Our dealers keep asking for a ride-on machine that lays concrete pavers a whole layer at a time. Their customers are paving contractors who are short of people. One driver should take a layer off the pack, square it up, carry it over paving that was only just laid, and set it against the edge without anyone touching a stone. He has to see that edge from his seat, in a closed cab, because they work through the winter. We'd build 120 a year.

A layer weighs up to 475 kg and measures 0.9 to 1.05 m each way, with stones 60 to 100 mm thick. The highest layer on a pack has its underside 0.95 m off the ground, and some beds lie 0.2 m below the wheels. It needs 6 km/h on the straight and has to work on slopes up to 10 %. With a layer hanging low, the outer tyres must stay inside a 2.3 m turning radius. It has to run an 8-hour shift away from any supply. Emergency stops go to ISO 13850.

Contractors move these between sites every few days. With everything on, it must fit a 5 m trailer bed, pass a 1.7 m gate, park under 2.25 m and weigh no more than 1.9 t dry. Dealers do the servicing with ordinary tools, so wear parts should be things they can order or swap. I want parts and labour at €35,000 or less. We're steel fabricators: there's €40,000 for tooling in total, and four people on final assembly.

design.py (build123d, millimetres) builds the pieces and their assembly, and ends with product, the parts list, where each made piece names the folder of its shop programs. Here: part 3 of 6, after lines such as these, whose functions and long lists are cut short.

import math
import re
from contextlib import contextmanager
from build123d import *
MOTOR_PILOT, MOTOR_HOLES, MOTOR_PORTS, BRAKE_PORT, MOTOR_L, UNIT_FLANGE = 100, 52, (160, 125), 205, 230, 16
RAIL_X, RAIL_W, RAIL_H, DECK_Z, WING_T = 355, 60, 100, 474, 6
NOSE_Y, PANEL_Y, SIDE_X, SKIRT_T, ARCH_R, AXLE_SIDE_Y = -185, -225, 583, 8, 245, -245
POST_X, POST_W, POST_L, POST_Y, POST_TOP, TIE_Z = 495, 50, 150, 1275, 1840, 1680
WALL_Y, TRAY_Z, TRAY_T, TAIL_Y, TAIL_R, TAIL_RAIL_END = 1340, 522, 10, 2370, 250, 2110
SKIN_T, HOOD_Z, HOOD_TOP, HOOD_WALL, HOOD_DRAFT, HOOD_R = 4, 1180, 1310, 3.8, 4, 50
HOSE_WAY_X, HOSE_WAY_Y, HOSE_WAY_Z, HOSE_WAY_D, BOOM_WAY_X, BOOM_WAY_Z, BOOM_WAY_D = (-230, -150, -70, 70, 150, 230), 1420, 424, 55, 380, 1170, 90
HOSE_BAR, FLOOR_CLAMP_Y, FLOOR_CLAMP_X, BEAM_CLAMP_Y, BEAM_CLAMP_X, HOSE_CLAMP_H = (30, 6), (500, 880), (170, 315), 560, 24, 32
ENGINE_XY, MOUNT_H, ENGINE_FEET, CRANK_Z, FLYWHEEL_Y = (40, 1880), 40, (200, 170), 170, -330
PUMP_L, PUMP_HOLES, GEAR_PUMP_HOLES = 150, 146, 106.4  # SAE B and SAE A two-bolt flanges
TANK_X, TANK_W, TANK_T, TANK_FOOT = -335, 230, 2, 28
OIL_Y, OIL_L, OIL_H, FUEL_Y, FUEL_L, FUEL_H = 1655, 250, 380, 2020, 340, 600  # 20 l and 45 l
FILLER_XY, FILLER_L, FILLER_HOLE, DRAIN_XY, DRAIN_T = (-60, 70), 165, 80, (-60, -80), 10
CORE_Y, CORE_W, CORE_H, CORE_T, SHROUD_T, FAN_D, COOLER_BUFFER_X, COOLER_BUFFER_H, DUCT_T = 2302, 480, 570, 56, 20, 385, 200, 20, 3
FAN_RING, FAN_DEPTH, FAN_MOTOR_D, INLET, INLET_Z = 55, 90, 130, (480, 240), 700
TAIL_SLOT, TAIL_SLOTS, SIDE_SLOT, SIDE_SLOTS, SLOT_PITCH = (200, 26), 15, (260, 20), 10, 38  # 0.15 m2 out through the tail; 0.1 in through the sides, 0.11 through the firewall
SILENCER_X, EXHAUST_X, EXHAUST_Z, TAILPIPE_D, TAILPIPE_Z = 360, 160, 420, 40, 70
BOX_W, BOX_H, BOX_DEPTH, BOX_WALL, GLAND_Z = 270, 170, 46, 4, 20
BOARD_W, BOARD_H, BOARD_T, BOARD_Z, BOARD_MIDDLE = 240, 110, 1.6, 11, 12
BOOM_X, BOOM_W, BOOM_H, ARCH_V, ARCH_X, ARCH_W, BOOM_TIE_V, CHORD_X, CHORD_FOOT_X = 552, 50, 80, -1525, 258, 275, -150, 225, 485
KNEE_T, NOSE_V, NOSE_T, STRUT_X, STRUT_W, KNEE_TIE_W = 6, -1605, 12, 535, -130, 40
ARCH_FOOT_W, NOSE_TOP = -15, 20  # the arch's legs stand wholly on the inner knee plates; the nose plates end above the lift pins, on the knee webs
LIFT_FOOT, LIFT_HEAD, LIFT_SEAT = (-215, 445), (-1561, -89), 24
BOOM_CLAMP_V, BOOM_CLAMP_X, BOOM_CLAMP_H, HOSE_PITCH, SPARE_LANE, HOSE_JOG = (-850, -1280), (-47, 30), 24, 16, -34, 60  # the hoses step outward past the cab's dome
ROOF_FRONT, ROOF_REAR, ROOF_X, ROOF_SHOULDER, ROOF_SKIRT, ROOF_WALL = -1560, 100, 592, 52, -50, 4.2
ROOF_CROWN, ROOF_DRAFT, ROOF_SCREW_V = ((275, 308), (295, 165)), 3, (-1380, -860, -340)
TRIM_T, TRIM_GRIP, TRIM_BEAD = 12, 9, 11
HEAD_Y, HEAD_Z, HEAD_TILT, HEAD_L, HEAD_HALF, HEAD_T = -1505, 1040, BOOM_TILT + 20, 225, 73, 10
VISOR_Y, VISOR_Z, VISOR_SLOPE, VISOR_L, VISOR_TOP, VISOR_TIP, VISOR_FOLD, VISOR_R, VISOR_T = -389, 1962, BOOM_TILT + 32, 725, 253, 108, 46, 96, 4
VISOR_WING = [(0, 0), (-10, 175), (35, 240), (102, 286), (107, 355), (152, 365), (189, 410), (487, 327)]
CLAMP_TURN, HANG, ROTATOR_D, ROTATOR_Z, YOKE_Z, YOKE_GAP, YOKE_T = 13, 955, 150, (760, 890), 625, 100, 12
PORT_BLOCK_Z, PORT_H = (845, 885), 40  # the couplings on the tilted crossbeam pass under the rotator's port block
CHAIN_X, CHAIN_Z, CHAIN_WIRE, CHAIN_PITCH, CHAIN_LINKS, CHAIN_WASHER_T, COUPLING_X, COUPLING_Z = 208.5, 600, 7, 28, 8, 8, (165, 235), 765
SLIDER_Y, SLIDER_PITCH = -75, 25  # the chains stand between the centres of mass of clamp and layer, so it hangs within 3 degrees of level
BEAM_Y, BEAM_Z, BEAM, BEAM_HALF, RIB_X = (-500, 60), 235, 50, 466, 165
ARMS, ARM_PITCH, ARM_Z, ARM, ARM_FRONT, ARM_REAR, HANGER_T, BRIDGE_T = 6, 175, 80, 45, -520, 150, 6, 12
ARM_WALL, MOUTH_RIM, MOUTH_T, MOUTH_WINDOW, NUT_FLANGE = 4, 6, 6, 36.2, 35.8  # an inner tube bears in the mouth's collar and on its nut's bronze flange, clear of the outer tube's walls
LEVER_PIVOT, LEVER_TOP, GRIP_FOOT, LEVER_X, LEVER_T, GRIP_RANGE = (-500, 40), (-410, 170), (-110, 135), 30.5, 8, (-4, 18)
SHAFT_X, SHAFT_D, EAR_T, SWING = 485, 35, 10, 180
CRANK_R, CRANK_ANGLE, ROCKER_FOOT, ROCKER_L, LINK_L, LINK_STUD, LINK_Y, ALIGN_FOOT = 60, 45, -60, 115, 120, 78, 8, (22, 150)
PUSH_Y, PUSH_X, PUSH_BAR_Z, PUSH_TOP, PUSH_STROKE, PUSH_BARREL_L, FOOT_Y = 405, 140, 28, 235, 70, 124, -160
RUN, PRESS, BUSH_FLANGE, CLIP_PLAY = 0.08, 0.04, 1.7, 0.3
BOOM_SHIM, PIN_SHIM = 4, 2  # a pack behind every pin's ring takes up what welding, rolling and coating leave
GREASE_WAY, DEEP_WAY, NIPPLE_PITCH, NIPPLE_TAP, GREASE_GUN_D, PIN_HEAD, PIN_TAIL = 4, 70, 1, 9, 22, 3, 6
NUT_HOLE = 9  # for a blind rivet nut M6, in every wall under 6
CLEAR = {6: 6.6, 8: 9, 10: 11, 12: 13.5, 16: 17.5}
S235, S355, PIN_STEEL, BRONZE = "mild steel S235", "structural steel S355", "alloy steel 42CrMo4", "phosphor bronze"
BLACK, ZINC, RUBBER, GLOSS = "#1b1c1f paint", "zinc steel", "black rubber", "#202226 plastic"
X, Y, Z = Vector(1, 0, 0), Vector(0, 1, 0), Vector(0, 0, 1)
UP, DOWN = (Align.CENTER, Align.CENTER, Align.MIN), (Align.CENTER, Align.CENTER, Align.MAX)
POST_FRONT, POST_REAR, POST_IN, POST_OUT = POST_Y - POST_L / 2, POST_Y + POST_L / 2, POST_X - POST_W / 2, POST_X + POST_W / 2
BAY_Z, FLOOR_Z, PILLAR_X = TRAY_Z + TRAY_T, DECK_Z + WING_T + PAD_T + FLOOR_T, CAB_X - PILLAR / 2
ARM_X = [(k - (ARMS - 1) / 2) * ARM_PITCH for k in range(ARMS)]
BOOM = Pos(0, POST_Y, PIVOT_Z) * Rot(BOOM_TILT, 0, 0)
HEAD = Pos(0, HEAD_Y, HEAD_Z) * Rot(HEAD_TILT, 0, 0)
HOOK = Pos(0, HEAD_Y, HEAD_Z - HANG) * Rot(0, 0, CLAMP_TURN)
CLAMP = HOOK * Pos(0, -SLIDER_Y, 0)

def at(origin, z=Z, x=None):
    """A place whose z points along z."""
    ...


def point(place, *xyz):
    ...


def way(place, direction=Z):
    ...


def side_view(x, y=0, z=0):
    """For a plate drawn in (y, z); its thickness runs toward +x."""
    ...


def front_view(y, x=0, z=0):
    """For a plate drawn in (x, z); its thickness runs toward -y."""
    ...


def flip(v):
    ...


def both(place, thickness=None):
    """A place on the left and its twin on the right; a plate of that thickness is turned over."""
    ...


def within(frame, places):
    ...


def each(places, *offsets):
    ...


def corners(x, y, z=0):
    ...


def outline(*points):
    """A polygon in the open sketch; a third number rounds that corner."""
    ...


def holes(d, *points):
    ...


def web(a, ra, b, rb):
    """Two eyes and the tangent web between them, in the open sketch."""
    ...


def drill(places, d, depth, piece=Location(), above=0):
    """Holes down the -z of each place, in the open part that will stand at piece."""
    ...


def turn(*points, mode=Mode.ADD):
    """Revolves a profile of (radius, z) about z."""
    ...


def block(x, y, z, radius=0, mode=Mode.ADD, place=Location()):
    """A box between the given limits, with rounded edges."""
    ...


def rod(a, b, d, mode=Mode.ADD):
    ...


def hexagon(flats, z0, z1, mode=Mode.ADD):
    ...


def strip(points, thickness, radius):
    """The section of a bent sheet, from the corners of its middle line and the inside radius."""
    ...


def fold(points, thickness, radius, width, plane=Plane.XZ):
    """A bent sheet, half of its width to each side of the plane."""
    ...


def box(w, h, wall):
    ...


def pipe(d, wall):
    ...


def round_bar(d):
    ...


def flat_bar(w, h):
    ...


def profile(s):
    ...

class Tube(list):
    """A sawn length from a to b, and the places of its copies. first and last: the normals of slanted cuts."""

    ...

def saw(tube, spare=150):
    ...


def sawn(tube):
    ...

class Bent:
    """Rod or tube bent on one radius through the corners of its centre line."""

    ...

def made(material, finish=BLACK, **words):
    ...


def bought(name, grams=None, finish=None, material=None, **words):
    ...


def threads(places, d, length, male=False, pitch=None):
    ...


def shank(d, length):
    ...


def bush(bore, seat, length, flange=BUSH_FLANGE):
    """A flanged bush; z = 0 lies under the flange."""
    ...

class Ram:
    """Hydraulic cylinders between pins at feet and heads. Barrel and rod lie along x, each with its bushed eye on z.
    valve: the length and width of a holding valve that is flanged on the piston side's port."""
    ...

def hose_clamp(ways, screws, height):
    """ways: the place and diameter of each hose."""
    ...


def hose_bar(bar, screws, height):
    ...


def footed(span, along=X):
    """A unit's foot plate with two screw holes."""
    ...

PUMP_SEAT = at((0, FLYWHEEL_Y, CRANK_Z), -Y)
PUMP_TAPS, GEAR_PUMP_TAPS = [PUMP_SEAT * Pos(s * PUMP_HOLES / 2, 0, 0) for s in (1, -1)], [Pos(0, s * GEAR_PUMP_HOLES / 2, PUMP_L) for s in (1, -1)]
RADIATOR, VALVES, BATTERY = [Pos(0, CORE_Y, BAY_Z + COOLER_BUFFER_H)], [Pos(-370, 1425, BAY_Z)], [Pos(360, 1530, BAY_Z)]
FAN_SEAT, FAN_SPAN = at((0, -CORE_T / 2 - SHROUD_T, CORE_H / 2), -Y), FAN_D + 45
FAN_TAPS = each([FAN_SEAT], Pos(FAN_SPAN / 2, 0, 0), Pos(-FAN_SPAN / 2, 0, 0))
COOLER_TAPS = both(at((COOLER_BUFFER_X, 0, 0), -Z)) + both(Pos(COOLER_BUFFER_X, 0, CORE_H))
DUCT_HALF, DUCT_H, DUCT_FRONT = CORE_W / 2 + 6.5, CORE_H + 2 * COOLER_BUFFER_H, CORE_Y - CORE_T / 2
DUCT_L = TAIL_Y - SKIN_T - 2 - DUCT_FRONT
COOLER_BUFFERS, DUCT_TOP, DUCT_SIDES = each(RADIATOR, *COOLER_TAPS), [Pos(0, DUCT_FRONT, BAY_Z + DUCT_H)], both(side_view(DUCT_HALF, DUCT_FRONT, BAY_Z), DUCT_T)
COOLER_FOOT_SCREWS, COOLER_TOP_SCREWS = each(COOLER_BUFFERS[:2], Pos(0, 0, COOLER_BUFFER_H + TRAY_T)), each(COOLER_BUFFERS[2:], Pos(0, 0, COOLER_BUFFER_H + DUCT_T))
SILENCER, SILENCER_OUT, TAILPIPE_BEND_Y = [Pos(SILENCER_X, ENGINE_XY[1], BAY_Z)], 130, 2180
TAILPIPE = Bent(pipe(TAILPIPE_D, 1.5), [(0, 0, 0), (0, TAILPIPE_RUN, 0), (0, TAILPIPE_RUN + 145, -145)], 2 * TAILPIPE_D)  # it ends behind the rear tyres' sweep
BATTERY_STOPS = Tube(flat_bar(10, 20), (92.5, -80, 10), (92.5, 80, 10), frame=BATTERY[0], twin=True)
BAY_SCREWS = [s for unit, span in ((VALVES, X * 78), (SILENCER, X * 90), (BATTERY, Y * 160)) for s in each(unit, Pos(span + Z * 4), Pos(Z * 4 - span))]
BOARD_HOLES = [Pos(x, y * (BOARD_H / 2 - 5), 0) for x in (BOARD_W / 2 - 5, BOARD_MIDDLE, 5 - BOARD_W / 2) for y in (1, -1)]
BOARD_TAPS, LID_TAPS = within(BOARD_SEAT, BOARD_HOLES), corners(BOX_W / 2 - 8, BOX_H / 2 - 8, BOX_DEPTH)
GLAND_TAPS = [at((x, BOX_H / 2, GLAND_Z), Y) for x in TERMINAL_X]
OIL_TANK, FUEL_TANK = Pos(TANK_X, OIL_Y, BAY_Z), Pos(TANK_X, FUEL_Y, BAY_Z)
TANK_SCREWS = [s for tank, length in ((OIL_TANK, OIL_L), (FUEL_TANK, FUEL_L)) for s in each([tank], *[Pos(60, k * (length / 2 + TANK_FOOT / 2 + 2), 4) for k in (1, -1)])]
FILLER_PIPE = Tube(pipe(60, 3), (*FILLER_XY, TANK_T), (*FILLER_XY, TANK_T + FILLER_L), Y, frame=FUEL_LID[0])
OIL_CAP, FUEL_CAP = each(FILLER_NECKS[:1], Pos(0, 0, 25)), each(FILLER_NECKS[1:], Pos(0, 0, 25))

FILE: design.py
NECK_THREAD = threads([Pos(0, 0, 25)], 60, 16, True, 2)
LEFT_SKIN, RIGHT_SKIN, HOOD = [Pos(0, POST_Y, TRAY_Z)], [Pos(0, POST_Y, TRAY_Z)], [Pos(0, POST_REAR + 2, HOOD_Z)]
SKIN_SPOTS = [(POST_Y, 700), (POST_Y, 1120), (1600, BAY_Z + RAIL_H / 2), (2040, BAY_Z + RAIL_H / 2)]
SKIN_SCREWS = [at((s * (POST_OUT + SKIN_T), y, z), X * s) for s in (1, -1) for y, z in SKIN_SPOTS]
TAIL_SCREWS = [at((s * 20, TAIL_Y, z), Y) for s in (1, -1) for z in (600, 1120)]
HOOD_SCREWS = both(Pos(300, POST_REAR + 30, HOOD_TOP)) + [Pos(0, TAIL_Y - 110, HOOD_TOP)]
BEACON_POLE = Bent(pipe(25, 2), [(0, 0, 0), (0, 110, 0), (0, 110, 420)], 50)
BEACON_POLES = [Pos(-POST_X, POST_REAR, 1500)]
BEACON = each(BEACON_POLES, Pos(BEACON_POLE.points[-1]))


@bought("diesel engine, four cylinders, 1.37 l, 17.9 kW, with starter, 12 V 60 A alternator, speed actuator, and oil and coolant senders", 102000, "#55595e paint", "cast iron",
        threads=threads(PUMP_TAPS, 12, 22))
def make_engine():
    with BuildPart() as p:
        block((-120, 120), (-255, 215), (40, 380), 15)
        block((-100, 100), (-220, 190), (-25, 60), 18)
        block((-95, 95), (-235, 205), (370, 470), 10)
        block((-70, 70), (-225, 195), (460, 525), 22)
        block((-85, 85), (205, 240), (90, 490), 15)
        rod((0, FLYWHEEL_Y, CRANK_Z), (0, -245, CRANK_Z), 330)
        rod((0, 230, CRANK_Z), (0, 244, CRANK_Z), 130)
        for x, y, z, d in ((160, (30, 135), 300, 115), (-150, (-250, -70), 250, 80), (115, (-190, 110), 420, 55), (-120, (-190, 170), 430, 65), (140, (-110, -20), 165, 78)):
            rod((x, y[0], z), (x, y[1], z), d)  # alternator, starter, manifolds, oil filter
        rod((115, 0, EXHAUST_Z), (EXHAUST_X, 0, EXHAUST_Z), 46)
        block((-150, -110), (90, 160), (290, 350), 6)  # speed actuator
        hexagon(19, -33, -24)  # drain plug
        for foot in corners(*ENGINE_FEET):
            x, y = foot.position.X, foot.position.Y
            block(sorted((x / 2.2, x * 1.12)), (y - 28, y + 28), (0, 10))
            block(sorted((x / 2.2, x * 0.7)), (y - 28, y + 28), (0, 90))
        drill(corners(*ENGINE_FEET, 10), CLEAR[10], 10)
        drill([PUMP_SEAT], 101.6, 12)
        drill(PUMP_TAPS, 12, 22)
    return p.part


@bought("rubber buffer 60 x 40 M10, stud and tapped hole", 210, RUBBER, "rubber NR", threads=threads([Location()], 10, 11, True) + threads([Pos(0, 0, MOUNT_H)], 10, 14))
def make_engine_mount():
    with BuildPart() as p:
        turn((0, -11), (5, -11), (5, 0), (30, 0), (30, MOUNT_H), (5, MOUNT_H), (5, MOUNT_H - 14), (0, MOUNT_H - 14))
    return p.part


@bought("variable piston pump 28 cm3, 250 bar, SAE B, with coupling, throttled proportional 12 V control, delayed brake valve and towing bypass", 19000, BLACK, "cast iron", threads=threads(GEAR_PUMP_TAPS, 10, 18))
def make_travel_pump():
    with BuildPart() as p:
        with BuildSketch():
            SlotOverall(PUMP_HOLES + 32, 100)
            holes(CLEAR[12], (PUMP_HOLES / 2, 0), (-PUMP_HOLES / 2, 0))
        extrude(amount=UNIT_FLANGE)
        Cylinder(50.75, 9, align=DOWN)
        block((-56, 56), (-72, 72), (4, PUMP_L), 10)
        block((-40, 40), (65, 115), (35, 115), 6)
        drill([Pos(0, 0, PUMP_L)], 82.55, 8)
        drill(GEAR_PUMP_TAPS, 10, 18)
    return p.part


@bought("gear pump 11 cm3, 200 bar, SAE A", 3100, "aluminium", "aluminium")
def make_gear_pump():
    with BuildPart() as p:
        with BuildSketch():
            SlotOverall(GEAR_PUMP_HOLES + 26, 90, rotation=90)
            holes(CLEAR[10], (0, GEAR_PUMP_HOLES / 2), (0, -GEAR_PUMP_HOLES / 2))
        extrude(amount=10)
        Cylinder(41.2, 6, align=DOWN)
        block((-42, 42), (-38, 38), (2, 90), 8)
    return p.part


@bought("radiator with oil cooler, 22 kW, with fan shroud and foam edge seals", 10500, "aluminium", "aluminium", threads=threads(FAN_TAPS, 6, 12) + threads(COOLER_TAPS, 8, 12))
def make_radiator():
    half, back = CORE_W / 2, CORE_T / 2
    with BuildPart() as p:
        block((-half, half), (-back - SHROUD_T, back), (0, CORE_H), 4)
        block((4 - half, half - 4), (back - 10, back - 4), (1 - COOLER_BUFFER_H, CORE_H + COOLER_BUFFER_H - 1))
        drill([FAN_SEAT], FAN_D, SHROUD_T)
        drill(FAN_TAPS, 6, 12)
        drill(COOLER_TAPS, 8, 12)
    return p.part


@bought("rubber buffer 30 x 20 M8, stud and tapped hole", 40, RUBBER, "rubber NR", threads=threads([Location()], 8, 10, True) + threads([Pos(0, 0, COOLER_BUFFER_H)], 8, 12))
def make_cooler_buffer():
    with BuildPart() as p:
        turn((0, -10), (4, -10), (4, 0), (15, 0), (15, COOLER_BUFFER_H), (4, COOLER_BUFFER_H), (4, COOLER_BUFFER_H - 12), (0, COOLER_BUFFER_H - 12))
    return p.part


@made(S235)
def make_duct_side():  # the duct joins the core to the tail's slots
    with BuildPart() as p:
        block((0, DUCT_L), (0, DUCT_H), (0, DUCT_T))
    return p.part


@made(S235)
def make_duct_top():  # it stays the radiator's top
    with BuildPart() as p:
        block((-DUCT_HALF - DUCT_T, DUCT_HALF + DUCT_T), (0, DUCT_L), (0, DUCT_T))
        block((-40, 40), (DUCT_L - 28, DUCT_L), (0, DUCT_T), mode=Mode.SUBTRACT)  # round the tail post
        drill(COOLER_TOP_SCREWS, CLEAR[8], DUCT_T, DUCT_TOP[0])
    return p.part

@bought("axial blowing fan 385 x 90, 12 V 220 W", 2600, "black plastic")
def make_fan():  # draws outside air through the bay and blows 0.7 m3/s out through core and tail at 115 Pa, which takes 22 kW at a rise of 27 K
    with BuildPart() as p:
        footed(FAN_SPAN)
        Cylinder(FAN_D / 2 + 8, FAN_RING, align=UP)
        Cylinder(FAN_D / 2, FAN_RING, align=UP, mode=Mode.SUBTRACT)
        Cylinder(FAN_MOTOR_D / 2, FAN_DEPTH, align=UP)
        with Locations((0, 0, FAN_RING / 2)), PolarLocations(FAN_D / 4 + 25, 7):
            Box(FAN_D / 2 - 44, 56, 3, rotation=(25, 0, 0))
    return p.part


@bought("valve block, pressure-compensated proportional for lifting and turning, on-off for aligning and gripping, 12 V 14 W coils, with relief and priority valves", 13000, ZINC, "steel")
def make_valve_block():
    with BuildPart() as p:
        block((-92, 92), (-40, 40), (0, 4))
        block((-62, 62), (-45, 45), (0, 280), 4)
        for k in range(6):
            rod((0, 40, 40 + 42 * k), (0, 68, 40 + 42 * k), 36)
        drill([Pos(78, 0, 4), Pos(-78, 0, 4)], CLEAR[8], 4)
    return p.part


@bought("exhaust silencer 140 x 500 in an insulating jacket, with inlet bellows and V-band", 6600, "steel", "stainless steel 304")
def make_silencer():
    inlet, z = ENGINE_XY[0] + EXHAUST_X - SILENCER_X, MOUNT_H + EXHAUST_Z
    with BuildPart() as p:
        block((-105, 105), (-25, 25), (0, 4))
        turn((0, 0), (70, 0), (70, 500, 20), (0, 500))
        rod((0, 0, TAILPIPE_Z), (0, SILENCER_OUT, TAILPIPE_Z), TAILPIPE_D + 2)
        rod((0, 0, z), (inlet, 0, z), 40)
        rod((inlet, 0, z), (inlet + 12, 0, z), 60)
        for k in range(7):
            rod((inlet + 22 + 10 * k, 0, z), (inlet + 28 + 10 * k, 0, z), 52)
        drill([Pos(90, 0, 4), Pos(-90, 0, 4)], CLEAR[8], 4)
    return p.part


@made("stainless steel 304", "steel")
def make_tailpipe():
    return TAILPIPE.part()


@bought("horn 12 V 4 A on its bracket", 280, "black plastic")
def make_horn():
    with BuildPart() as p:
        footed(110, Y)
        turn((0, 0), (40, 0), (40, 30, 8), (0, 40))
    return p.part


@bought("starter battery 12 V 74 Ah", 17500, "black plastic")
def make_battery():
    with BuildPart() as p:
        block((-87, 87), (-139, 139), (0, 175), 6)
        for y in (-110, 110):
            rod((55, y, 170), (55, y, 192), 18)
    return p.part


@made(S235)
def make_battery_stop():
    return sawn(BATTERY_STOPS)


@made(S235, ZINC)
def make_battery_strap():
    with BuildPart() as p:
        fold([(-175, 2), (-141.5, 2), (-141.5, 177), (141.5, 177), (141.5, 2), (175, 2)], 4, 5, 40, Plane.YZ)
        drill(BAY_SCREWS[-2:], CLEAR[8], 4, BATTERY[0])
    return p.part


@bought("dry air filter 130 x 280 on its bracket", 1400, "black plastic")
def make_air_filter():
    with BuildPart() as p:
        footed(190, Y)
        block((-20, 20), (-45, 45), (0, 40))
        rod((-140, 0, 80), (140, 0, 80), 130)
    return p.part


def wall_unit(span, half, depth, radius):
    with BuildPart() as p:
        footed(span, Y)
        block((-half, half), (15 - span / 2, span / 2 - 15), (0, depth), radius)
    return p.part


@bought("coolant expansion tank 1.5 l", 1600, "#e6e2d6 plastic")
def make_coolant_tank():
    return wall_unit(130, 90, 95, 16)


@bought("die-cast enclosure 270 x 170 x 50 with wall lugs and six entries M16", 1080, "aluminium", "aluminium",
        threads=threads(BOARD_TAPS, 3, 8, pitch=0.5) + threads(LID_TAPS, 4, 14, pitch=0.7) + threads(GLAND_TAPS, 16, BOX_WALL, pitch=1.5))
def make_control_box():
    with BuildPart() as p:
        footed(BOX_W + 30)
        with BuildSketch():
            RectangleRounded(BOX_W, BOX_H, 8)
        extrude(amount=BOX_DEPTH)
        with BuildSketch(Plane.XY.offset(BOX_WALL)):
            RectangleRounded(BOX_W - 2 * BOX_WALL, BOX_H - 2 * BOX_WALL, 4)
            holes(14, *corners(BOX_W / 2 - 8, BOX_H / 2 - 8))
        extrude(amount=BOX_DEPTH, mode=Mode.SUBTRACT)
        for tap in BOARD_TAPS:
            rod(tap.position, tap.position - Z * (BOARD_Z - 1), 7)
        drill(BOARD_TAPS, 3, 8)
        drill(LID_TAPS, 4, 14)
        drill(GLAND_TAPS, 16, BOX_WALL)
    return p.part


@bought("enclosure lid 270 x 170 with gasket, IP65", 470, "aluminium", "aluminium")
def make_control_box_lid():
    with BuildPart() as p:
        with BuildSketch():
            RectangleRounded(BOX_W, BOX_H, 8)
            holes(4.5, *corners(BOX_W / 2 - 8, BOX_H / 2 - 8))
        extrude(amount=BOX_WALL)
    return p.part


@made("FR4", "green")
def make_control_board():
    with BuildPart() as p:
        with BuildSketch():
            RectangleRounded(BOARD_W, BOARD_H, 3)
            holes(3.2, *BOARD_HOLES)
        extrude(amount=BOARD_T)
    return p.part


@bought("GLAND M16")
def make_gland():
    with BuildPart() as p:
        turn((5.1, -8), (8, -8), (8, 0), (7.6, 0), (7.6, 5.5), (10.6, 5.5), (10.6, 19), (7.6, 25), (5.1, 25))
        hexagon(19, 0, 3.5)
        rod((0, 0, -8), (0, 0, 25), 10.2, Mode.SUBTRACT)
    return p.part


@bought("fuse and relay box 12 V, 400 A main fuse and eight ways of 10 to 60 A", 700, "black plastic")
def make_fuse_box():
    return wall_unit(170, 55, 60, 6)


def tank_base(length, place):
    with BuildPart() as p:
        with BuildSketch():
            RectangleRounded(TANK_W + 12, length + 2 * TANK_FOOT + 4, 8)
            holes(20, DRAIN_XY)
        extrude(amount=4)
        drill(TANK_SCREWS, CLEAR[8], 4, place)
    return p.part


def tank_wall(length, height):
    """One side and one end of a tank."""
    x, y = (TANK_W - TANK_T) / 2, (length - TANK_T) / 2
    with BuildPart() as p:
        extrude(strip([(x, TANK_T / 2 - y), (x, y), (-TANK_W / 2, y)], TANK_T, 3), height, dir=Z)
    return p.part


def tank_lid(length):
    with BuildPart() as p:
        with BuildSketch():
            RectangleRounded(TANK_W - 1, length - 1, 4)
            holes(50, (0, 0), FILLER_XY)
        extrude(amount=TANK_T)
    return p.part


@made(S235)
def make_oil_tank_base():
    return tank_base(OIL_L, OIL_TANK)


@made(S235)
def make_oil_tank_wall():
    return tank_wall(OIL_L, OIL_H - TANK_T)


@made(S235)
def make_oil_tank_lid():
    return tank_lid(OIL_L)


@made(S235)
def make_fuel_tank_base():
    return tank_base(FUEL_L, FUEL_TANK)


@made(S235)
def make_fuel_tank_wall():
    return tank_wall(FUEL_L, FUEL_H - TANK_T)


@made(S235)
def make_fuel_tank_lid():
    return tank_lid(FUEL_L)


@made(S235, threads=NECK_THREAD)
def make_tank_neck():
    with BuildPart() as p:
        turn((25, 0), (30, 0), (30, 5), (28.5, 5), (28.5, 9), (30, 9), (30, 23.5), (28.5, 25), (25, 25))
    return p.part


@made(S235)
def make_filler_pipe():
    return sawn(FILLER_PIPE)


@made(S235, threads=threads([Pos(0, 0, DRAIN_T)], 16, DRAIN_T, pitch=1.5))
def make_drain_boss():
    with BuildPart() as p:
        Cylinder(18, DRAIN_T, align=UP)
        Hole(8)
    return p.part


@bought("drain plug DIN 910 M16x1.5 with sealing ring", 36, ZINC, "steel", threads=threads([Location()], 16, 12, True, 1.5))
def make_drain_plug():
    with BuildPart() as p:
        shank(16, 12)
        Cylinder(10.5, 3, align=UP)
        hexagon(17, 3, 9)
    return p.part


def tank_top(height, reach, d=40):
    """A head that screws on a tank neck, with a pipe or stick that reaches into the tank."""
    with BuildPart() as p:
        turn((0, height), (38, height, 5), (38, -14), (30, -14), (30, 0), (d / 2, 0), (d / 2, -reach), (0, -reach))
    return p.part


@bought("return filter head with suction pipe, M60x2", 1100, "aluminium", "aluminium", threads=threads([Location()], 60, 14, pitch=2))
def make_return_filter():
    return tank_top(60, 360)


@bought("fuel pick-up with suction pipe, return and gauge, M60x2", 350, "black plastic", threads=threads([Location()], 60, 14, pitch=2))
def make_fuel_pickup():
    return tank_top(22, 590)


@bought("vented fuel cap, M60x2", 90, "black plastic", threads=threads([Location()], 60, 14, pitch=2))
def make_fuel_cap():
    return tank_top(16, 5)


@bought("oil filler cap with breather and dipstick, M60x2", 130, "black plastic", threads=threads([Location()], 60, 14, pitch=2))
def make_oil_cap():
    return tank_top(22, 120, 5)


def bonnet_skin():
    """The left half of the engine bay's wall, with its cooling slots."""
    x, y, height = POST_OUT + SKIN_T / 2, TAIL_Y - POST_Y - SKIN_T / 2, HOOD_Z - TRAY_Z - 3
    with BuildPart() as p:
        extrude(strip([(x, -25), (x, y), (1, y)], SKIN_T, TAIL_R - SKIN_T), height, dir=Z)
        with BuildSketch(Plane.XZ.offset(-y)):
            with Locations((45 + TAIL_SLOT[0] / 2, TRAY_T + DUCT_H / 2)), GridLocations(0, SLOT_PITCH, 1, TAIL_SLOTS):
                SlotOverall(*TAIL_SLOT)
        with BuildSketch(Plane.YZ.offset(x)):
            with Locations((660, 380)), GridLocations(0, SLOT_PITCH, 1, SIDE_SLOTS):
                SlotOverall(*SIDE_SLOT)
        extrude(amount=SKIN_T, both=True, mode=Mode.SUBTRACT)
        drill(SKIN_SCREWS[:4] + TAIL_SCREWS[:2], CLEAR[6], SKIN_T, LEFT_SKIN[0])
    return p.part


@made("ASA", GLOSS)
def make_left_bonnet_skin():
    return bonnet_skin()


@made("ASA", GLOSS)
def make_right_bonnet_skin():
    with BuildPart() as p:
        add(bonnet_skin())
        mirror(about=Plane.YZ, mode=Mode.REPLACE)
    return p.part


def hood_form(inset):
    """The hood as a solid, inset under its outer face; it runs on past the open front."""
    half, length, radius = POST_OUT + SKIN_T - inset, TAIL_Y - POST_REAR - 2 - inset, TAIL_R - inset
    with BuildPart() as p:
        with BuildSketch():
            outline((-half, -130 + inset, 70 - inset), (half, -130 + inset, 70 - inset), (half, length, radius), (-half, length, radius))
        extrude(amount=HOOD_TOP - HOOD_Z - inset, taper=HOOD_DRAFT)
        fillet(p.edges().group_by(Axis.Z)[-1], HOOD_R - inset)
    return p.part


@made("ASA", GLOSS)
def make_hood():
    with BuildPart() as p:
        add(hood_form(0))
        add(hood_form(HOOD_WALL), mode=Mode.SUBTRACT)
        split(bisect_by=Plane.XZ, keep=Keep.BOTTOM)
        drill(HOOD_SCREWS, CLEAR[6], HOOD_WALL, HOOD[0])
        drill(FUEL_CAP, FILLER_HOLE, 40, HOOD[0])  # the machine is refuelled with the hood on
    return p.part


@made(S235)
def make_beacon_pole():
    return BEACON_POLE.part()


@bought("LED beacon 12 V 10 W with pole clamp", 480, "#f0641e plastic")
def make_beacon():
    with BuildPart() as p:
        turn((12.5, -35), (22, -35), (22, 0), (58, 12), (58, 30), (54, 95, 14), (0, 95), (0, 0), (12.5, 0))
    return p.part


# ---------------------------------------------------------------- Boom

BOOM_IN, BOOM_OUT, ARCH_FRONT, ARCH_REAR = BOOM_X - BOOM_W / 2, BOOM_X + BOOM_W / 2, ARCH_V - 25, ARCH_V + 25
BOOM_BEAMS = Tube(box(BOOM_H, BOOM_W, 5), (BOOM_X, ARCH_FRONT, 0), (BOOM_X, 55, 0), X, frame=BOOM, twin=True)
BOOM_TIE = Tube(box(60, 60, 4), (-BOOM_IN, BOOM_TIE_V, 0), (BOOM_IN, BOOM_TIE_V, 0), frame=BOOM)
ARCH_FOOT, ARCH_CORNER = Vector(BOOM_IN - KNEE_T, ARCH_V, ARCH_FOOT_W), Vector(ARCH_X, ARCH_V, ARCH_W)
ARCH_MITRE = (ARCH_CORNER - ARCH_FOOT).normalized() - X
ARCH_LEGS = Tube(box(50, 50, 5), ARCH_FOOT, ARCH_CORNER, first=X, last=ARCH_MITRE, frame=BOOM, twin=True)
ARCH_TOP = Tube(box(50, 50, 5), flip(ARCH_CORNER), ARCH_CORNER, first=flip(ARCH_MITRE), last=ARCH_MITRE, frame=BOOM)
CHORDS = Tube(pipe(42.4, 3.2), (CHORD_X, ARCH_REAR, ARCH_W), (CHORD_FOOT_X, BOOM_TIE_V - 30, 0), Y, Y, Y, frame=BOOM, twin=True)
KNEE_TIE = Tube(box(KNEE_TIE_W, KNEE_TIE_W, 3), *[(s * (BOOM_IN - KNEE_T), NOSE_V + KNEE_TIE_W / 2, STRUT_W) for s in (-1, 1)], frame=BOOM)
KNEES = within(BOOM, [k for x in (BOOM_OUT, BOOM_IN - KNEE_T) for k in both(side_view(x, *LIFT_HEAD), KNEE_T)])
NOSES = within(BOOM, both(front_view(NOSE_V, STRUT_X, STRUT_W), NOSE_T))
KNEE_EDGE = Vector(0, ARCH_FRONT - NOSE_V, 30 - NOSE_TOP - LIFT_HEAD[1])
KNEE_WEB_L = round(KNEE_EDGE.length) - 1
KNEE_WEBS = within(BOOM, both(at((BOOM_X, NOSE_V, LIFT_HEAD[1] + NOSE_TOP), X.cross(KNEE_EDGE)) * Pos(0, KNEE_WEB_L / 2, 0)))
BOSS_IN, BOSS_BORE = POST_OUT + BOOM_SHIM + CLIP_PLAY + BUSH_FLANGE, 30
BOOM_BOSSES = within(BOOM, both(at((BOSS_IN, 0, 0), -X)))
BOOM_BUSHES = each(BOOM_BOSSES, Location())
BOOM_SHIMS, BOOM_END_SHIMS = within(BOOM, both(at((POST_OUT, 0, 0), X))), within(BOOM, both(at((POST_IN, 0, 0), -X)))
BOOM_GRIP = BOOM_OUT + 0.3 - POST_IN + BOOM_SHIM
BOOM_PINS = within(BOOM, both(at((BOOM_OUT + 0.3, 0, 0), X)))
VISOR = [Pos(0, VISOR_Y, VISOR_Z) * Rot(VISOR_SLOPE, 0, 0)]


def struts(section, top, foot, up):
    """A left and a right strut from the boom's front to the head."""
    a, b = point(BOOM, *top), point(HEAD, foot[0], HEAD_L + HEAD_T, foot[1])
    return [Tube(section, p, q, up, way(BOOM, Y), way(HEAD, Y)) for p, q in ((a, b), (flip(a), flip(b)))]


LEFT_STRUT, RIGHT_STRUT = struts(box(50, 80, 5), (STRUT_X, NOSE_V - NOSE_T, STRUT_W), (52, -15), Z)
LEFT_STAY, RIGHT_STAY = struts(box(30, 30, 3), (CHORD_X, ARCH_FRONT, ARCH_W - 3), (30, 85), way(VISOR[0]))
HEAD_BACK = each([HEAD], front_view(HEAD_L + HEAD_T))
HEAD_CHEEKS = within(HEAD, both(side_view(HEAD_HALF), HEAD_T))
HEAD_TOP = each([HEAD], Pos(0, HEAD_L, 60))
GUARD_SPACERS = Tube(pipe(20, 4), (58, HEAD_L - 47, 70), (58, HEAD_L - 47, 90), Y, frame=HEAD, twin=True)
HEAD_GUARD = each([HEAD], Pos(0, HEAD_L - 47, 90))
GUARD_SCREWS = each(HEAD_GUARD, Pos(58, 0, 6), Pos(-58, 0, 6))
HEAD_GRIP = 2 * (HEAD_HALF + HEAD_T)
HEAD_PIN = each([HEAD], at((HEAD_GRIP / 2, 0, 0), X))
LIFT_FEET = [Vector(s * BOOM_X, *LIFT_FOOT) for s in (1, -1)]
LIFT_RAM = Ram(40, 48, 28, 20, (45, 49), 45, 768, 148, LIFT_FEET, [point(BOOM, s * BOOM_X, *LIFT_HEAD) for s in (1, -1)], [-X, -X], valve=(54, 28))
LIFT_PINS = both(at((SIDE_X, *LIFT_FOOT), X)) + within(BOOM, both(at((SIDE_X, *LIFT_HEAD), X)))
ROOF, FRONT_TRIM, REAR_TRIM = [BOOM], each([BOOM], Location()), each([BOOM], Location())
HOSE_W = BOOM_TIE.section["h"] / 2 + BOOM_CLAMP_H / 2  # over the boom's tie and under its chords
BOOM_CLAMP_SPOTS = [(BOOM_WAY_X + HOSE_JOG, v) for v in BOOM_CLAMP_V] + [(BOOM_WAY_X, BOOM_TIE_V)]
BOOM_CLAMPS = within(BOOM, [c for spot in BOOM_CLAMP_SPOTS for c in both(Pos(*spot, HOSE_W - BOOM_CLAMP_H / 2))])
HOSE_BAR_SCREWS, TIE_CLAMP_SCREWS = (each(clamps, *[Pos(x, 0, BOOM_CLAMP_H) for x in BOOM_CLAMP_X]) for clamps in (BOOM_CLAMPS[:4], BOOM_CLAMPS[4:]))
BOOM_HOSE_BARS = Tube(flat_bar(*HOSE_BAR), *[(x, BOOM_CLAMP_V[0], HOSE_W - (BOOM_CLAMP_H + HOSE_BAR[1]) / 2) for x in (BOOM_IN, BOOM_WAY_X + HOSE_JOG + BOOM_CLAMP_X[0] - 10)],
                      frame=BOOM, twin=True, more=[(0, BOOM_CLAMP_V[1] - BOOM_CLAMP_V[0], 0)])
ROOF_SPACERS = within(BOOM, [s for v in ROOF_SCREW_V for s in both(at((BOOM_OUT, v, 0), X))])
ROOF_GAP = round(ROOF_X - BOOM_OUT - ROOF_WALL / 2 + ROOF_SHOULDER * math.tan(math.radians(ROOF_DRAFT)), 1)
ROOF_WASHERS = each(ROOF_SPACERS, Pos(0, 0, ROOF_GAP + ROOF_WALL))
ROOF_SCREWS = each(ROOF_WASHERS, Pos(0, 0, 3))
WORK_LAMPS = within(BOOM, both(at((70, ARCH_V, ARCH_W - 25), -Z))) + [at((-75, POST_REAR, TIE_Z), Y)]
WORK_LAMP_SCREWS = each(WORK_LAMPS, Pos(0, 0, 4))
CREASE_L = math.hypot(VISOR_TOP - VISOR_TIP, VISOR_L)
CREASE = at((VISOR_TOP, 0, 0), Z, (VISOR_TIP - VISOR_TOP, -VISOR_L, 0))
WING = CREASE * Pos(0, 0, -VISOR_R - VISOR_T) * Rot(-VISOR_FOLD, 0, 0) * Pos(0, 0, VISOR_R + VISOR_T)


def standoffs(strut, spot, face, facet):
    """Bosses from a spot on a strut's face up to the visor, and their screws."""
    foot, normal = point(strut[0], *spot), way(facet)
    top = foot + normal * (facet.position - foot).dot(normal)
    return Tube(round_bar(16), top - normal * VISOR_T, foot, way(strut[0], face), last=way(strut[0], face), twin=True), both(at(top, normal))


HOSE_GUARDS = Tube(flat_bar(40, 5), *[point(LEFT_STRUT[0], along, -25, 42.5) for along in (300, LEFT_STRUT.length - 170)], way(LEFT_STRUT[0]), twin=True)
UPPER_BOSSES, UPPER_SCREWS = standoffs(LEFT_STRUT, (125, 25, 0), Y, VISOR[0] * WING)
LOWER_BOSSES, LOWER_SCREWS = standoffs(LEFT_STRUT, (340, 25, 0), Y, VISOR[0] * WING)
CROWN_BOSSES, CROWN_SCREWS = standoffs(LEFT_STAY, (190, 0, 15), Z, VISOR[0])
VISOR_SCREWS = UPPER_SCREWS + LOWER_SCREWS + CROWN_SCREWS


@made(S355)
def make_boom_beam():
    with BuildPart() as p:
        saw(BOOM_BEAMS)
        drill(BOOM_PINS[:1], 40, BOOM_W + 1, BOOM_BEAMS[0])
        drill(ROOF_SPACERS[::2], NUT_HOLE, 12, BOOM_BEAMS[0])
    return p.part


@made(S355)
def make_boom_tie():
    with BuildPart() as p:
        saw(BOOM_TIE)
        drill(TIE_CLAMP_SCREWS, NUT_HOLE, BOOM_CLAMP_H + 8, BOOM_TIE[0])
    return p.part


@made(S235)
def make_boom_hose_bar():
    return hose_bar(BOOM_HOSE_BARS, HOSE_BAR_SCREWS, BOOM_CLAMP_H)


@bought("hose clamp, four ways of 10 to 13, with cover plate", 110, "black plastic", "PP")
def make_boom_hose_clamp():
    return hose_clamp([(SPARE_LANE, 10), *[(k * HOSE_PITCH, 13) for k in (-1, 0, 1)]], BOOM_CLAMP_X, BOOM_CLAMP_H)


@made(S355)
def make_arch_leg():
    return sawn(ARCH_LEGS)


@made(S355)
def make_arch_top():
    with BuildPart() as p:
        saw(ARCH_TOP)
        drill(WORK_LAMPS[:2], NUT_HOLE, 8, ARCH_TOP[0])
    return p.part


@made(S355)
def make_boom_chord():
    return sawn(CHORDS)


@made(S355)
def make_knee_tie():  # closes the truss between the struts' roots
    return sawn(KNEE_TIE)


@made(S355)
def make_knee_plate():
    v, w = LIFT_HEAD
    with BuildPart() as p:
        with BuildSketch():
            outline((NOSE_V - v, -85), (NOSE_V - v, NOSE_TOP), (ARCH_FRONT - v, 30 - w, 10), (170, 30 - w, 10), (170, -30 - w, 10), (35, -35, 30))
            holes(20, (0, 0))
        extrude(amount=KNEE_T)
    return p.part


@made(S355)
def make_knee_web():
    with BuildPart() as p:
        with BuildSketch():
            RectangleRounded(BOOM_W + KNEE_T, KNEE_WEB_L, 2)
        extrude(amount=KNEE_T)
    return p.part


@made(S355)
def make_nose_plate():
    top = LIFT_HEAD[1] + NOSE_TOP - STRUT_W
    with BuildPart() as p:
        with BuildSketch():
            outline((-45, -58, 8), (SIDE_X - STRUT_X, -58, 8), (SIDE_X - STRUT_X, top, 8), (-45, top, 8))
        extrude(amount=NOSE_T)
    return p.part


def boss(bore):
    length, r = BOOM_OUT - BOSS_IN, bore / 2
    with BuildPart() as p:
        turn((15.5, 0), (19.4, 0), (19.9, -0.5), (19.9, 0.5 - length), (19.4, -length), (15.5, -length), (r, 15.5 - r - length), (r, r - 15.5))
    return p.part


@made(S355)
def make_boom_boss():
    return boss(BOSS_BORE)


@made(BRONZE, "bronze")
def make_boom_bush():
    return bush(25, BOSS_BORE, BOOM_W)


@made(S355)
def make_left_strut():
    return sawn(LEFT_STRUT)


@made(S355)
def make_right_strut():
    return sawn(RIGHT_STRUT)


@made(S235)
def make_hose_guard():  # over the hoses on the strut's inner side
    return sawn(HOSE_GUARDS)


@made(S355)
def make_left_stay():
    return sawn(LEFT_STAY)


@made(S355)
def make_right_stay():
    return sawn(RIGHT_STAY)


@made(S355)
def make_head_back():
    with BuildPart() as p:
        with BuildSketch():
            outline((-88, -70, 8), (88, -70, 8), (88, 66, 8), (55, 112, 10), (-55, 112, 10), (-88, 66, 8))
            with Locations((0, 8)):
                RectangleRounded(42, 84, 10, mode=Mode.SUBTRACT)
        extrude(amount=HEAD_T)
    return p.part


@made(S355)
def make_head_cheek():
    with BuildPart() as p:
        with BuildSketch():
            outline((-36, -36, 35), (90, -36, 40), (150, -66, 40), (HEAD_L, -66), (HEAD_L, 60), (90, 60), (55, 36, 20), (-36, 36, 35))
            holes(25, (0, 0))
        extrude(amount=HEAD_T)
    return p.part


@made(S355)
def make_head_top():
    half = HEAD_HALF + HEAD_T - 3
    with BuildPart() as p:
        with BuildSketch():
            outline((-half, 0), (half, 0), (half, 92 - HEAD_L, 6), (-half, 92 - HEAD_L, 6))
        extrude(amount=HEAD_T)
        drill(GUARD_SCREWS, 10, 40, HEAD_TOP[0])
    return p.part


@made(S235)
def make_guard_spacer():
    return sawn(GUARD_SPACERS)


@made(S235)
def make_head_guard():
    with BuildPart() as p:
        with BuildSketch():
            RectangleRounded(152, 50, 10)
        extrude(amount=6)
        drill(GUARD_SCREWS, CLEAR[10], 6, HEAD_GUARD[0])
    return p.part


def visor_boss(tube, screws):
    with BuildPart() as p:
        saw(tube)
        drill(screws[:1], 6, VISOR_T + 13, tube[0])
    return p.part


@made(S235)
def make_upper_visor_boss():
    return visor_boss(UPPER_BOSSES, UPPER_SCREWS)


@made(S235)
def make_lower_visor_boss():
    return visor_boss(LOWER_BOSSES, LOWER_SCREWS)


@made(S235)
def make_crown_visor_boss():
    return visor_boss(CROWN_BOSSES, CROWN_SCREWS)


@made("ASA", "#e9eef2 plastic")
def make_visor():
    with BuildPart() as p:
        with BuildSketch() as middle:
            outline((0, 28), (VISOR_TOP - 62, 28, 6), (VISOR_TOP - 62, -22, 6), (VISOR_TOP - 40, -22, 6), (VISOR_TOP - 40, 0), (VISOR_TOP, 0), (VISOR_TIP, -VISOR_L), (0, -VISOR_L))
        extrude(amount=-VISOR_T)
        with BuildSketch(Plane(CREASE * front_view(0))):
            outline((0, 0), (CREASE_L, 0), (CREASE_L, -VISOR_T), (0, -VISOR_T))
        revolve(axis=Axis(point(CREASE, 0, 0, -VISOR_R - VISOR_T), way(CREASE, -X)), revolution_arc=VISOR_FOLD)
        with BuildSketch(Plane(WING)):
            outline(VISOR_WING[0], *[(*corner, 12) for corner in VISOR_WING[1:]], (CREASE_L, 0))
        extrude(amount=-VISOR_T)
        mirror(about=Plane.YZ)
        drill(VISOR_SCREWS, CLEAR[6], VISOR_T, VISOR[0])
    return p.part


def roof_line(v):
    """The corners of the roof's middle line at v."""
    share = (v - ROOF_FRONT) / (ROOF_REAR - ROOF_FRONT)
    x, w = (a + (b - a) * share for a, b in zip(*ROOF_CROWN))
    half = [(ROOF_X + (ROOF_SHOULDER - ROOF_SKIRT) * math.tan(math.radians(ROOF_DRAFT)), ROOF_SKIRT), (ROOF_X, ROOF_SHOULDER), (x, w)]
    return half + [(-x, w) for x, w in half[::-1]]


def roof_band(ends, thickness, mode=Mode.ADD):
    """The roof's shape between two values of v, in the open part."""
    loft([Plane.XZ.offset(-v) * strip(roof_line(v), thickness, 40 + (ROOF_WALL - thickness) / 2) for v in ends], ruled=True, mode=mode)


@made("ASA", GLOSS)
def make_roof():
    with BuildPart() as p:
        roof_band((ROOF_FRONT, ROOF_REAR), ROOF_WALL)
        drill(ROOF_WASHERS, CLEAR[6], 8, ROOF[0], above=2)
        drill(within(BOOM, both(at((ROOF_X + 10, 0, 0), X))), GREASE_GUN_D, 16, ROOF[0])
    return p.part


def edge_trim(edge, inward):
    with BuildPart() as p:
        roof_band((edge - inward * TRIM_BEAD, edge + inward * TRIM_GRIP), TRIM_T)
        roof_band((ROOF_FRONT, ROOF_REAR), ROOF_WALL + 0.1, Mode.SUBTRACT)
    return p.part


@bought("edge trim with bead 12 x 20, for sheet of 4, 1.6 m", 330, RUBBER, "rubber EPDM")
def make_front_roof_trim():
    return edge_trim(ROOF_FRONT, 1)


@bought("edge trim with bead 12 x 20, for sheet of 4, 1.45 m", 300, RUBBER, "rubber EPDM")
def make_rear_roof_trim():
    return edge_trim(ROOF_REAR, -1)


@bought("rubber spacer 20 x 15", 6, RUBBER, "rubber EPDM")
def make_roof_spacer():
    with BuildPart() as p:
        Cylinder(10, ROOF_GAP, align=UP)
        Hole(3)
    return p.part


@bought("sealing washer 6.4 x 18 x 3", 1, RUBBER, "rubber EPDM")
def make_roof_washer():
    with BuildPart() as p:
        Cylinder(9, 3, align=UP)
        Hole(3.2)
    return p.part


@bought("LED work lamp 12 V 24 W", 480, "#8f9499 plastic")
def make_work_lamp():
    with BuildPart() as p:
        block((-14, 80), (-14, 14), (0, 4))
        block((25, 125), (-32, 32), (2, 72), 10)
        drill([Pos(0, 0, 4)], CLEAR[6], 4)
    return p.part


@bought(LIFT_RAM.name + ", a load-holding valve on the barrel, and pressure and stroke sensors 5 V", 6500, BLACK, "steel")
def make_lift_barrel():
    return LIFT_RAM.barrel()


@bought(LIFT_RAM.name + ", a load-holding valve on the barrel, and pressure and stroke sensors 5 V", 4650, "chrome", "steel")
def make_lift_rod():
    return LIFT_RAM.piston()


# ---------------------------------------------------------------- Rotator, crossbeam and chains

def clamp_pair(place, thickness=None):
    return within(CLAMP, both(place, thickness))


def hook_pair(place, thickness=None):
    return within(HOOK, both(place, thickness))


YOKE_OUT, LINK_STEP = YOKE_GAP / 2 + YOKE_T, CHAIN_PITCH + 0.5
CHAIN_Y, CHAIN_DROP = YOKE_OUT + CHAIN_WIRE / 2, (CHAIN_LINKS - 1) * LINK_STEP + CHAIN_PITCH - 10
HANGER_Z = CHAIN_Z - CHAIN_DROP
ROTATOR, ROTATOR_SHAFT = [Pos(0, HEAD_Y, HEAD_Z)], each([HOOK], Pos(0, 0, HANG))
YOKES = within(HOOK, [front_view(y, 0, YOKE_Z) for y in (-YOKE_GAP / 2, YOKE_OUT)])
YOKE_SPACERS = Tube(box(30, 30, 3), (56, -YOKE_GAP / 2, CHAIN_Z + 3), (56, YOKE_GAP / 2, CHAIN_Z + 3), frame=HOOK, twin=True)
YOKE_PIN = each([HOOK], front_view(-YOKE_OUT, 0, YOKE_Z))
HOSE_BRACKETS = hook_pair(front_view(-YOKE_OUT, 0, COUPLING_Z), 8)
COUPLINGS = [c for x in COUPLING_X for c in hook_pair(front_view(-YOKE_OUT - 8, x, COUPLING_Z))]
CHAINS = within(HOOK, corners(CHAIN_X, CHAIN_Y, CHAIN_Z))
CHAIN_TOP_WASHERS = [b for s in (1, -1) for b in hook_pair(at((CHAIN_X, s * (YOKE_OUT + CHAIN_WIRE), CHAIN_Z), Y * s))]
CHAIN_FOOT_WASHERS = [b for s in (1, -1) for b in hook_pair(at((CHAIN_X + CHAIN_WIRE / 2, s * CHAIN_Y, HANGER_Z), X))]
CHAIN_TOP_BOLTS, CHAIN_FOOT_BOLTS = (each(washers, Pos(0, 0, CHAIN_WASHER_T)) for washers in (CHAIN_TOP_WASHERS, CHAIN_FOOT_WASHERS))
ROTATOR_NAME = "hydraulic rotator motor 350 N m for 1 t, endless, with four-way rotary union"
ROTATOR_PORTS = [Vector(20, -88 - 22 * k, PORT_BLOCK_Z[1] + PORT_H - HANG) for k in range(3)]


@bought(ROTATOR_NAME, 12000, "#26272b paint", "steel")
def make_rotator():
    low, high = (z - HANG for z in ROTATOR_Z)
    with BuildPart() as p:
        turn((0, high), (ROTATOR_D / 2, high, 5), (ROTATOR_D / 2, low, 5), (40.1, low), (40.1, low + 40), (55.1, low + 40), (55.1, low + 90), (0, low + 90))
        for x in (HEAD_HALF - 20.5, 0.5 - HEAD_HALF):
            with BuildSketch(Plane.YZ.offset(x)):
                web((0, 0), 28, (0, high), 18)
                holes(25, (0, 0))
            extrude(amount=20)
        block((-36, 36), (-146, -62), [z - HANG for z in PORT_BLOCK_Z], 4)
        for port in ROTATOR_PORTS + [flip(port) for port in ROTATOR_PORTS]:
            rod(port - Z * (PORT_H + 2), port, 18)
    return p.part


@bought(ROTATOR_NAME, 7000, BLACK, "steel")
def make_rotator_shaft():
    low, eye = ROTATOR_Z[0] - HANG, YOKE_Z - HANG
    with BuildPart() as p:
        turn((0, low + 89.9), (55, low + 89.9), (55, low + 40.1), (40, low + 40.1), (40, low - 2), (62, low - 2), (62, low - 28), (70, low - 28), (70, low - 42),
             (44, low - 50), (44, low - 84), (0, low - 84))
        block((-30, 30), (0.5 - YOKE_GAP / 2, YOKE_GAP / 2 - 0.5), (eye - 42, low - 70), 4)
        rod((0, -YOKE_OUT, eye), (0, YOKE_OUT, eye), 25, Mode.SUBTRACT)
    return p.part


@made(S355)
def make_crossbeam_plate():
    end, low = CHAIN_X + 18, CHAIN_Z - YOKE_Z - 14
    half = [(end, low, 8), (end, 4, 10), (75, 4, 30), (26, 38, 30)]
    with BuildPart() as p:
        with BuildSketch():
            outline(*half, *[(-x, z, r) for x, z, r in half[::-1]])
            holes(25, (0, 0))
            holes(18, (165, -17), (-165, -17))
            holes(10, *[(s * CHAIN_X, CHAIN_Z - YOKE_Z) for s in (1, -1)])
        extrude(amount=YOKE_T)
    return p.part


@made(S355)
def make_crossbeam_spacer():
    return sawn(YOKE_SPACERS)


@made(S235)
def make_hose_bracket():
    low, end = CHAIN_Z - COUPLING_Z - 5, COUPLING_X[1] + 26
    with BuildPart() as p:
        with BuildSketch():
            outline((100, low, 5), (135, low, 5), (135, -24, 15), (end, -24, 20), (end, 24, 20), (100, 24, 30))
            holes(16, *[(x, 0) for x in COUPLING_X])
        extrude(amount=8)
    return p.part

@bought("bulkhead quick coupling ISO 7241-A 3/8, M16", 190, ZINC, "steel", threads=threads([Location()], 16, 12, True))
def make_quick_coupling():
    with BuildPart() as p:
        turn((0, -28), (6.5, -28), (6.5, -12), (8, -12), (8, 0), (11, 0), (11, 14), (15, 14), (15, 42), (10, 46), (10, 66), (0, 66))
        hexagon(26, 0, 10)
    return p.part


@bought("round steel chain 7 x 28, eight links", 210, ZINC, "steel")
def make_chain():
    radius, straight = 5.5 + CHAIN_WIRE / 2, CHAIN_PITCH - 11
    with BuildSketch(Plane.XZ) as loop:
        SlotCenterToCenter(straight, 2 * radius, rotation=90)
    with BuildPart() as link:
        sweep(Plane((radius, 0, 0)) * profile(round_bar(CHAIN_WIRE)), loop.sketch.wire())
    with BuildPart() as p:
        with Locations(*[Pos(0, 0, 5 - CHAIN_PITCH / 2 - k * LINK_STEP) * Rot(0, 0, 90 * k) for k in range(CHAIN_LINKS)]):
            add(link.part)
    return p.part


# ---------------------------------------------------------------- Clamp frame

def on_arms(*places):
    return [CLAMP * Pos(x, 0, 0) * place for x in ARM_X for place in places]


BEAM_LOW, RIB_OUT = BEAM_Z - BEAM / 2, RIB_X + 20
FRONT_BEAM, REAR_BEAM = (Tube(box(BEAM, BEAM, 4), (-BEAM_HALF, y, BEAM_Z), (BEAM_HALF, y, BEAM_Z), frame=CLAMP) for y in BEAM_Y)
FRONT_FACE, REAR_FACE, REAR_INSIDE = BEAM_Y[0] - BEAM / 2, BEAM_Y[1] + BEAM / 2, BEAM_Y[1] - BEAM / 2
RIBS = Tube(box(40, 40, 4), (RIB_X, BEAM_Y[0] + BEAM / 2, BEAM_Z), (RIB_X, REAR_INSIDE, BEAM_Z), frame=CLAMP, twin=True)
HANGER_RAILS, SLIDERS = clamp_pair(side_view(RIB_OUT, 0, HANGER_Z), 8), hook_pair(side_view(RIB_OUT + 8, 0, HANGER_Z), YOKE_T)
HANGER_TIES = Tube(box(35, 35, 3), (-RIB_OUT, -215, HANGER_Z - 45), (RIB_OUT, -215, HANGER_Z - 45), frame=CLAMP, more=[(0, 225, -40)])
SLIDER_SCREWS = [s for y in (SLIDER_PITCH, -SLIDER_PITCH) for s in hook_pair(at((RIB_OUT, y, HANGER_Z), -X))]
EARS = [e for y in (FRONT_FACE, REAR_FACE + EAR_T) for e in clamp_pair(front_view(y, SHAFT_X, BEAM_Z), EAR_T)]
OUTER_TUBES = Tube(box(ARM, ARM, ARM_WALL), (ARM_X[0], ARM_FRONT, ARM_Z), (ARM_X[0], ARM_REAR - MOUTH_T, ARM_Z), frame=CLAMP, more=[(k * ARM_PITCH, 0, 0) for k in range(1, ARMS)])
MOUTH_COLLARS = on_arms(front_view(ARM_REAR, 0, ARM_Z))
FRONT_HANGERS = on_arms(*both(side_view(ARM / 2, *LEVER_PIVOT), HANGER_T))
REAR_HANGERS = on_arms(*both(side_view(ARM / 2, *GRIP_FOOT), HANGER_T))
TIE_BAR = each([CLAMP], front_view(REAR_FACE + 6, 0, ARM_Z + 45))
ALIGN_LUGS = each([CLAMP], *[front_view(y, 0, ALIGN_FOOT[1]) for y in (REAR_INSIDE, REAR_INSIDE - ARM - HANGER_T)])
ALIGN_SPACER = Tube(box(40, 40, 3), (0, REAR_INSIDE - HANGER_T - ARM, BEAM_Z), (0, REAR_INSIDE - HANGER_T, BEAM_Z), frame=CLAMP)
FOOT_SLEEVES = Tube(pipe(28, 6), (RIB_X, FOOT_Y, BEAM_Z - 20), (RIB_X, FOOT_Y, 65), Y, frame=CLAMP, twin=True)
FEET, FOOT_NUTS = clamp_pair(Pos(RIB_X, FOOT_Y, 2)), clamp_pair(at((RIB_X, FOOT_Y, 65), -Z))
FOOT_L = 150  # its travel of 60 raises the jaws for thin stones
FOOT_THREAD = threads([Pos(0, 0, FOOT_L)], 20, FOOT_L - 28, True)
MANIFOLD = each([CLAMP], Pos(0, BEAM_Y[0], BEAM_LOW))
MANIFOLD_TAPS = [Pos(s * 26, 0, 0) for s in (1, -1)]
MANIFOLD_SCREWS = each(each(MANIFOLD, *MANIFOLD_TAPS), Pos(0, 0, BEAM))
ARM_BRIDGES, ARM_BOLTS = on_arms(Pos(0, BEAM_Y[0], BEAM_LOW - BRIDGE_T)), on_arms(Pos(0, BEAM_Y[0], BEAM_LOW + BEAM))  # the bolts set the arms' pitch
BEAM_BOLTS = MANIFOLD_SCREWS + ARM_BOLTS
CRUSH_SLEEVES = Tube(pipe(14, 2.5), point(BEAM_BOLTS[0], 0, 0, -BEAM), BEAM_BOLTS[0].position, Y, more=[bolt.position - BEAM_BOLTS[0].position for bolt in BEAM_BOLTS[1:]])


@made(S355)
def make_front_beam():
    with BuildPart() as p:
        saw(FRONT_BEAM)
        drill(BEAM_BOLTS, 14, BEAM, FRONT_BEAM[0])
    return p.part


@made(S235)
def make_crush_sleeve():
    return sawn(CRUSH_SLEEVES)


@made(S355)
def make_rear_beam():
    with BuildPart() as p:
        saw(REAR_BEAM)
        drill(ROCKER_PINS, 16, BEAM + EAR_T, REAR_BEAM[0])
    return p.part


@made(S355)
def make_clamp_rib():
    return sawn(RIBS)


@made(S355)
def make_hanger_rail():
    foot = BEAM_Z - 12 - HANGER_Z
    with BuildPart() as p:
        with BuildSketch():
            outline((-245, foot, 5), (-185, foot, 5), (-185, -26, 15), (-20, -26, 15), (-20, foot, 5), (REAR_INSIDE - 2, foot, 5), (REAR_INSIDE - 2, -26, 15), (145, -26, 10), (145, 22, 10), (-245, 22, 10))
            holes(CLEAR[10], *[(SLIDER_PITCH * k, 0) for k in range(-7, 6)])
        extrude(amount=8)
    return p.part


@made(S355)
def make_chain_slider():
    half = CHAIN_Y + 21.5
    with BuildPart() as p:
        with BuildSketch():
            outline((-half, -40, 8), (half, -40, 8), (half, 13, 8), (-half, 13, 8))
            holes(10, *[(y, 0) for y in (-CHAIN_Y, -SLIDER_PITCH, SLIDER_PITCH, CHAIN_Y)])
        extrude(amount=YOKE_T)
    return p.part


@made(S355)
def make_hanger_tie():
    return sawn(HANGER_TIES)


@made(S355)
def make_beam_ear():
    with BuildPart() as p:
        with BuildSketch():
            outline((ROCKER_FOOT - 30, -18, 6), (24, -26, 24), (24, 26, 24), (ROCKER_FOOT - 30, 18, 6))
            holes(16.1, (0, 0))
            holes(16, (ROCKER_FOOT, 0))
        extrude(amount=EAR_T)
    return p.part


@made(S355)
def make_outer_tube():
    return sawn(OUTER_TUBES)


@made(S355)
def make_mouth_collar():  # its window takes the inner tube's prying force, and lets the nut pass
    with BuildPart() as p:
        with BuildSketch():
            RectangleRounded(ARM + 2 * MOUTH_RIM, ARM + 2 * MOUTH_RIM, 12)
            RectangleRounded(MOUTH_WINDOW, MOUTH_WINDOW, 5, mode=Mode.SUBTRACT)
        extrude(amount=MOUTH_T)
    return p.part


@made(S355)
def make_front_hanger():
    top = BEAM_LOW - LEVER_PIVOT[1]
    with BuildPart() as p:
        with BuildSketch():
            outline((-20, -20, 19), (20, -20, 19), (45, 25, 20), (45, 58, 10), (19, 100, 30), (19, top), (-19, top))
            holes(16, (0, 0))
        extrude(amount=HANGER_T)
    return p.part


@made(S355)
def make_arm_bridge():
    with BuildPart() as p:
        with BuildSketch():
            Rectangle(ARM, 30)
            holes(8, (0, 0))
        extrude(amount=BRIDGE_T)
    return p.part


@made(S355)
def make_rear_hanger():
    y, z = GRIP_FOOT
    low, high, top, front, rear = ARM_Z - 15 - z, ARM_Z + 17 - z, BEAM_LOW - z, REAR_INSIDE + 7 - y, REAR_FACE - y
    with BuildPart() as p:
        with BuildSketch():
            outline((-30, low, 5), (rear, low, 5), (rear, top), (front, top), (front, high, 5), (45, high, 10), (14, 18, 17), (-18, 18, 17), (-30, high, 10))
            holes(16, (0, 0))
        extrude(amount=HANGER_T)
    return p.part


@made(S355)
def make_tie_bar():
    with BuildPart() as p:
        with BuildSketch():
            RectangleRounded(2 * BEAM_HALF + 8, 36, 5)
        extrude(amount=6)
    return p.part


@made(S355)
def make_aligning_lug():
    x, top = ALIGN_FOOT[0], BEAM_Z + 22 - ALIGN_FOOT[1]
    with BuildPart() as p:
        with BuildSketch():
            outline((-x - 18, -18, 17), (x + 18, -18, 17), (x + 18, top, 6), (-x - 18, top, 6))
            holes(16, (x, 0), (-x, 0))
        extrude(amount=HANGER_T)
    return p.part


@made(S355)
def make_lug_spacer():
    return sawn(ALIGN_SPACER)


@made(S355, threads=threads([at((FOOT_SLEEVES.length, 0, 0), X)], 20, 40))
def make_foot_sleeve():
    with BuildPart() as p:
        saw(FOOT_SLEEVES)
        drill([at((0, 0, 0), -X)], 21, FOOT_SLEEVES.length - 40)
        with Locations(at((FOOT_SLEEVES.length - 40, 0, 0), -X)):
            Cone(0, 10.5, 3.8, align=DOWN, mode=Mode.SUBTRACT)  # the drill's point
        drill([at((FOOT_SLEEVES.length, 0, 0), X)], 20, 40)
    return p.part


@made("steel C45", ZINC, threads=FOOT_THREAD)
def make_height_screw():
    with BuildPart() as p:
        with BuildSketch(Plane.XZ):
            with BuildLine():
                Polyline((40, 14), (40, 18), (8.3, 18), (8.3, 28), (10, 28), (10, FOOT_L - 1.7), (8.3, FOOT_L), (0, FOOT_L), (0, 0), (8, 0))
                RadiusArc((8, 0), (40, 14), -70)
            make_face()
        revolve(axis=Axis.Z)
    return p.part


@bought("clamp valve block with sequence and pressure valves, 60 and 110 bar", 2300, ZINC, "steel", threads=threads(MANIFOLD_TAPS, 8, 18))
def make_clamp_valve():
    with BuildPart() as p:
        block((-41, 41), (-24, 24), (-100, 0), 2)
        for x in (-30, -10, 10, 30):
            rod((x, 0, -80), (x, -58, -80), 15)
            rod((x, -50, -86), (x, -50, -45), 18)
        drill(MANIFOLD_TAPS, 8, 18)
    return p.part


# ---------------------------------------------------------------- Moving jaws

LEVER_GRIP, LUG_GRIP = 2 * (LEVER_X + LEVER_T), ARM + 2 * HANGER_T
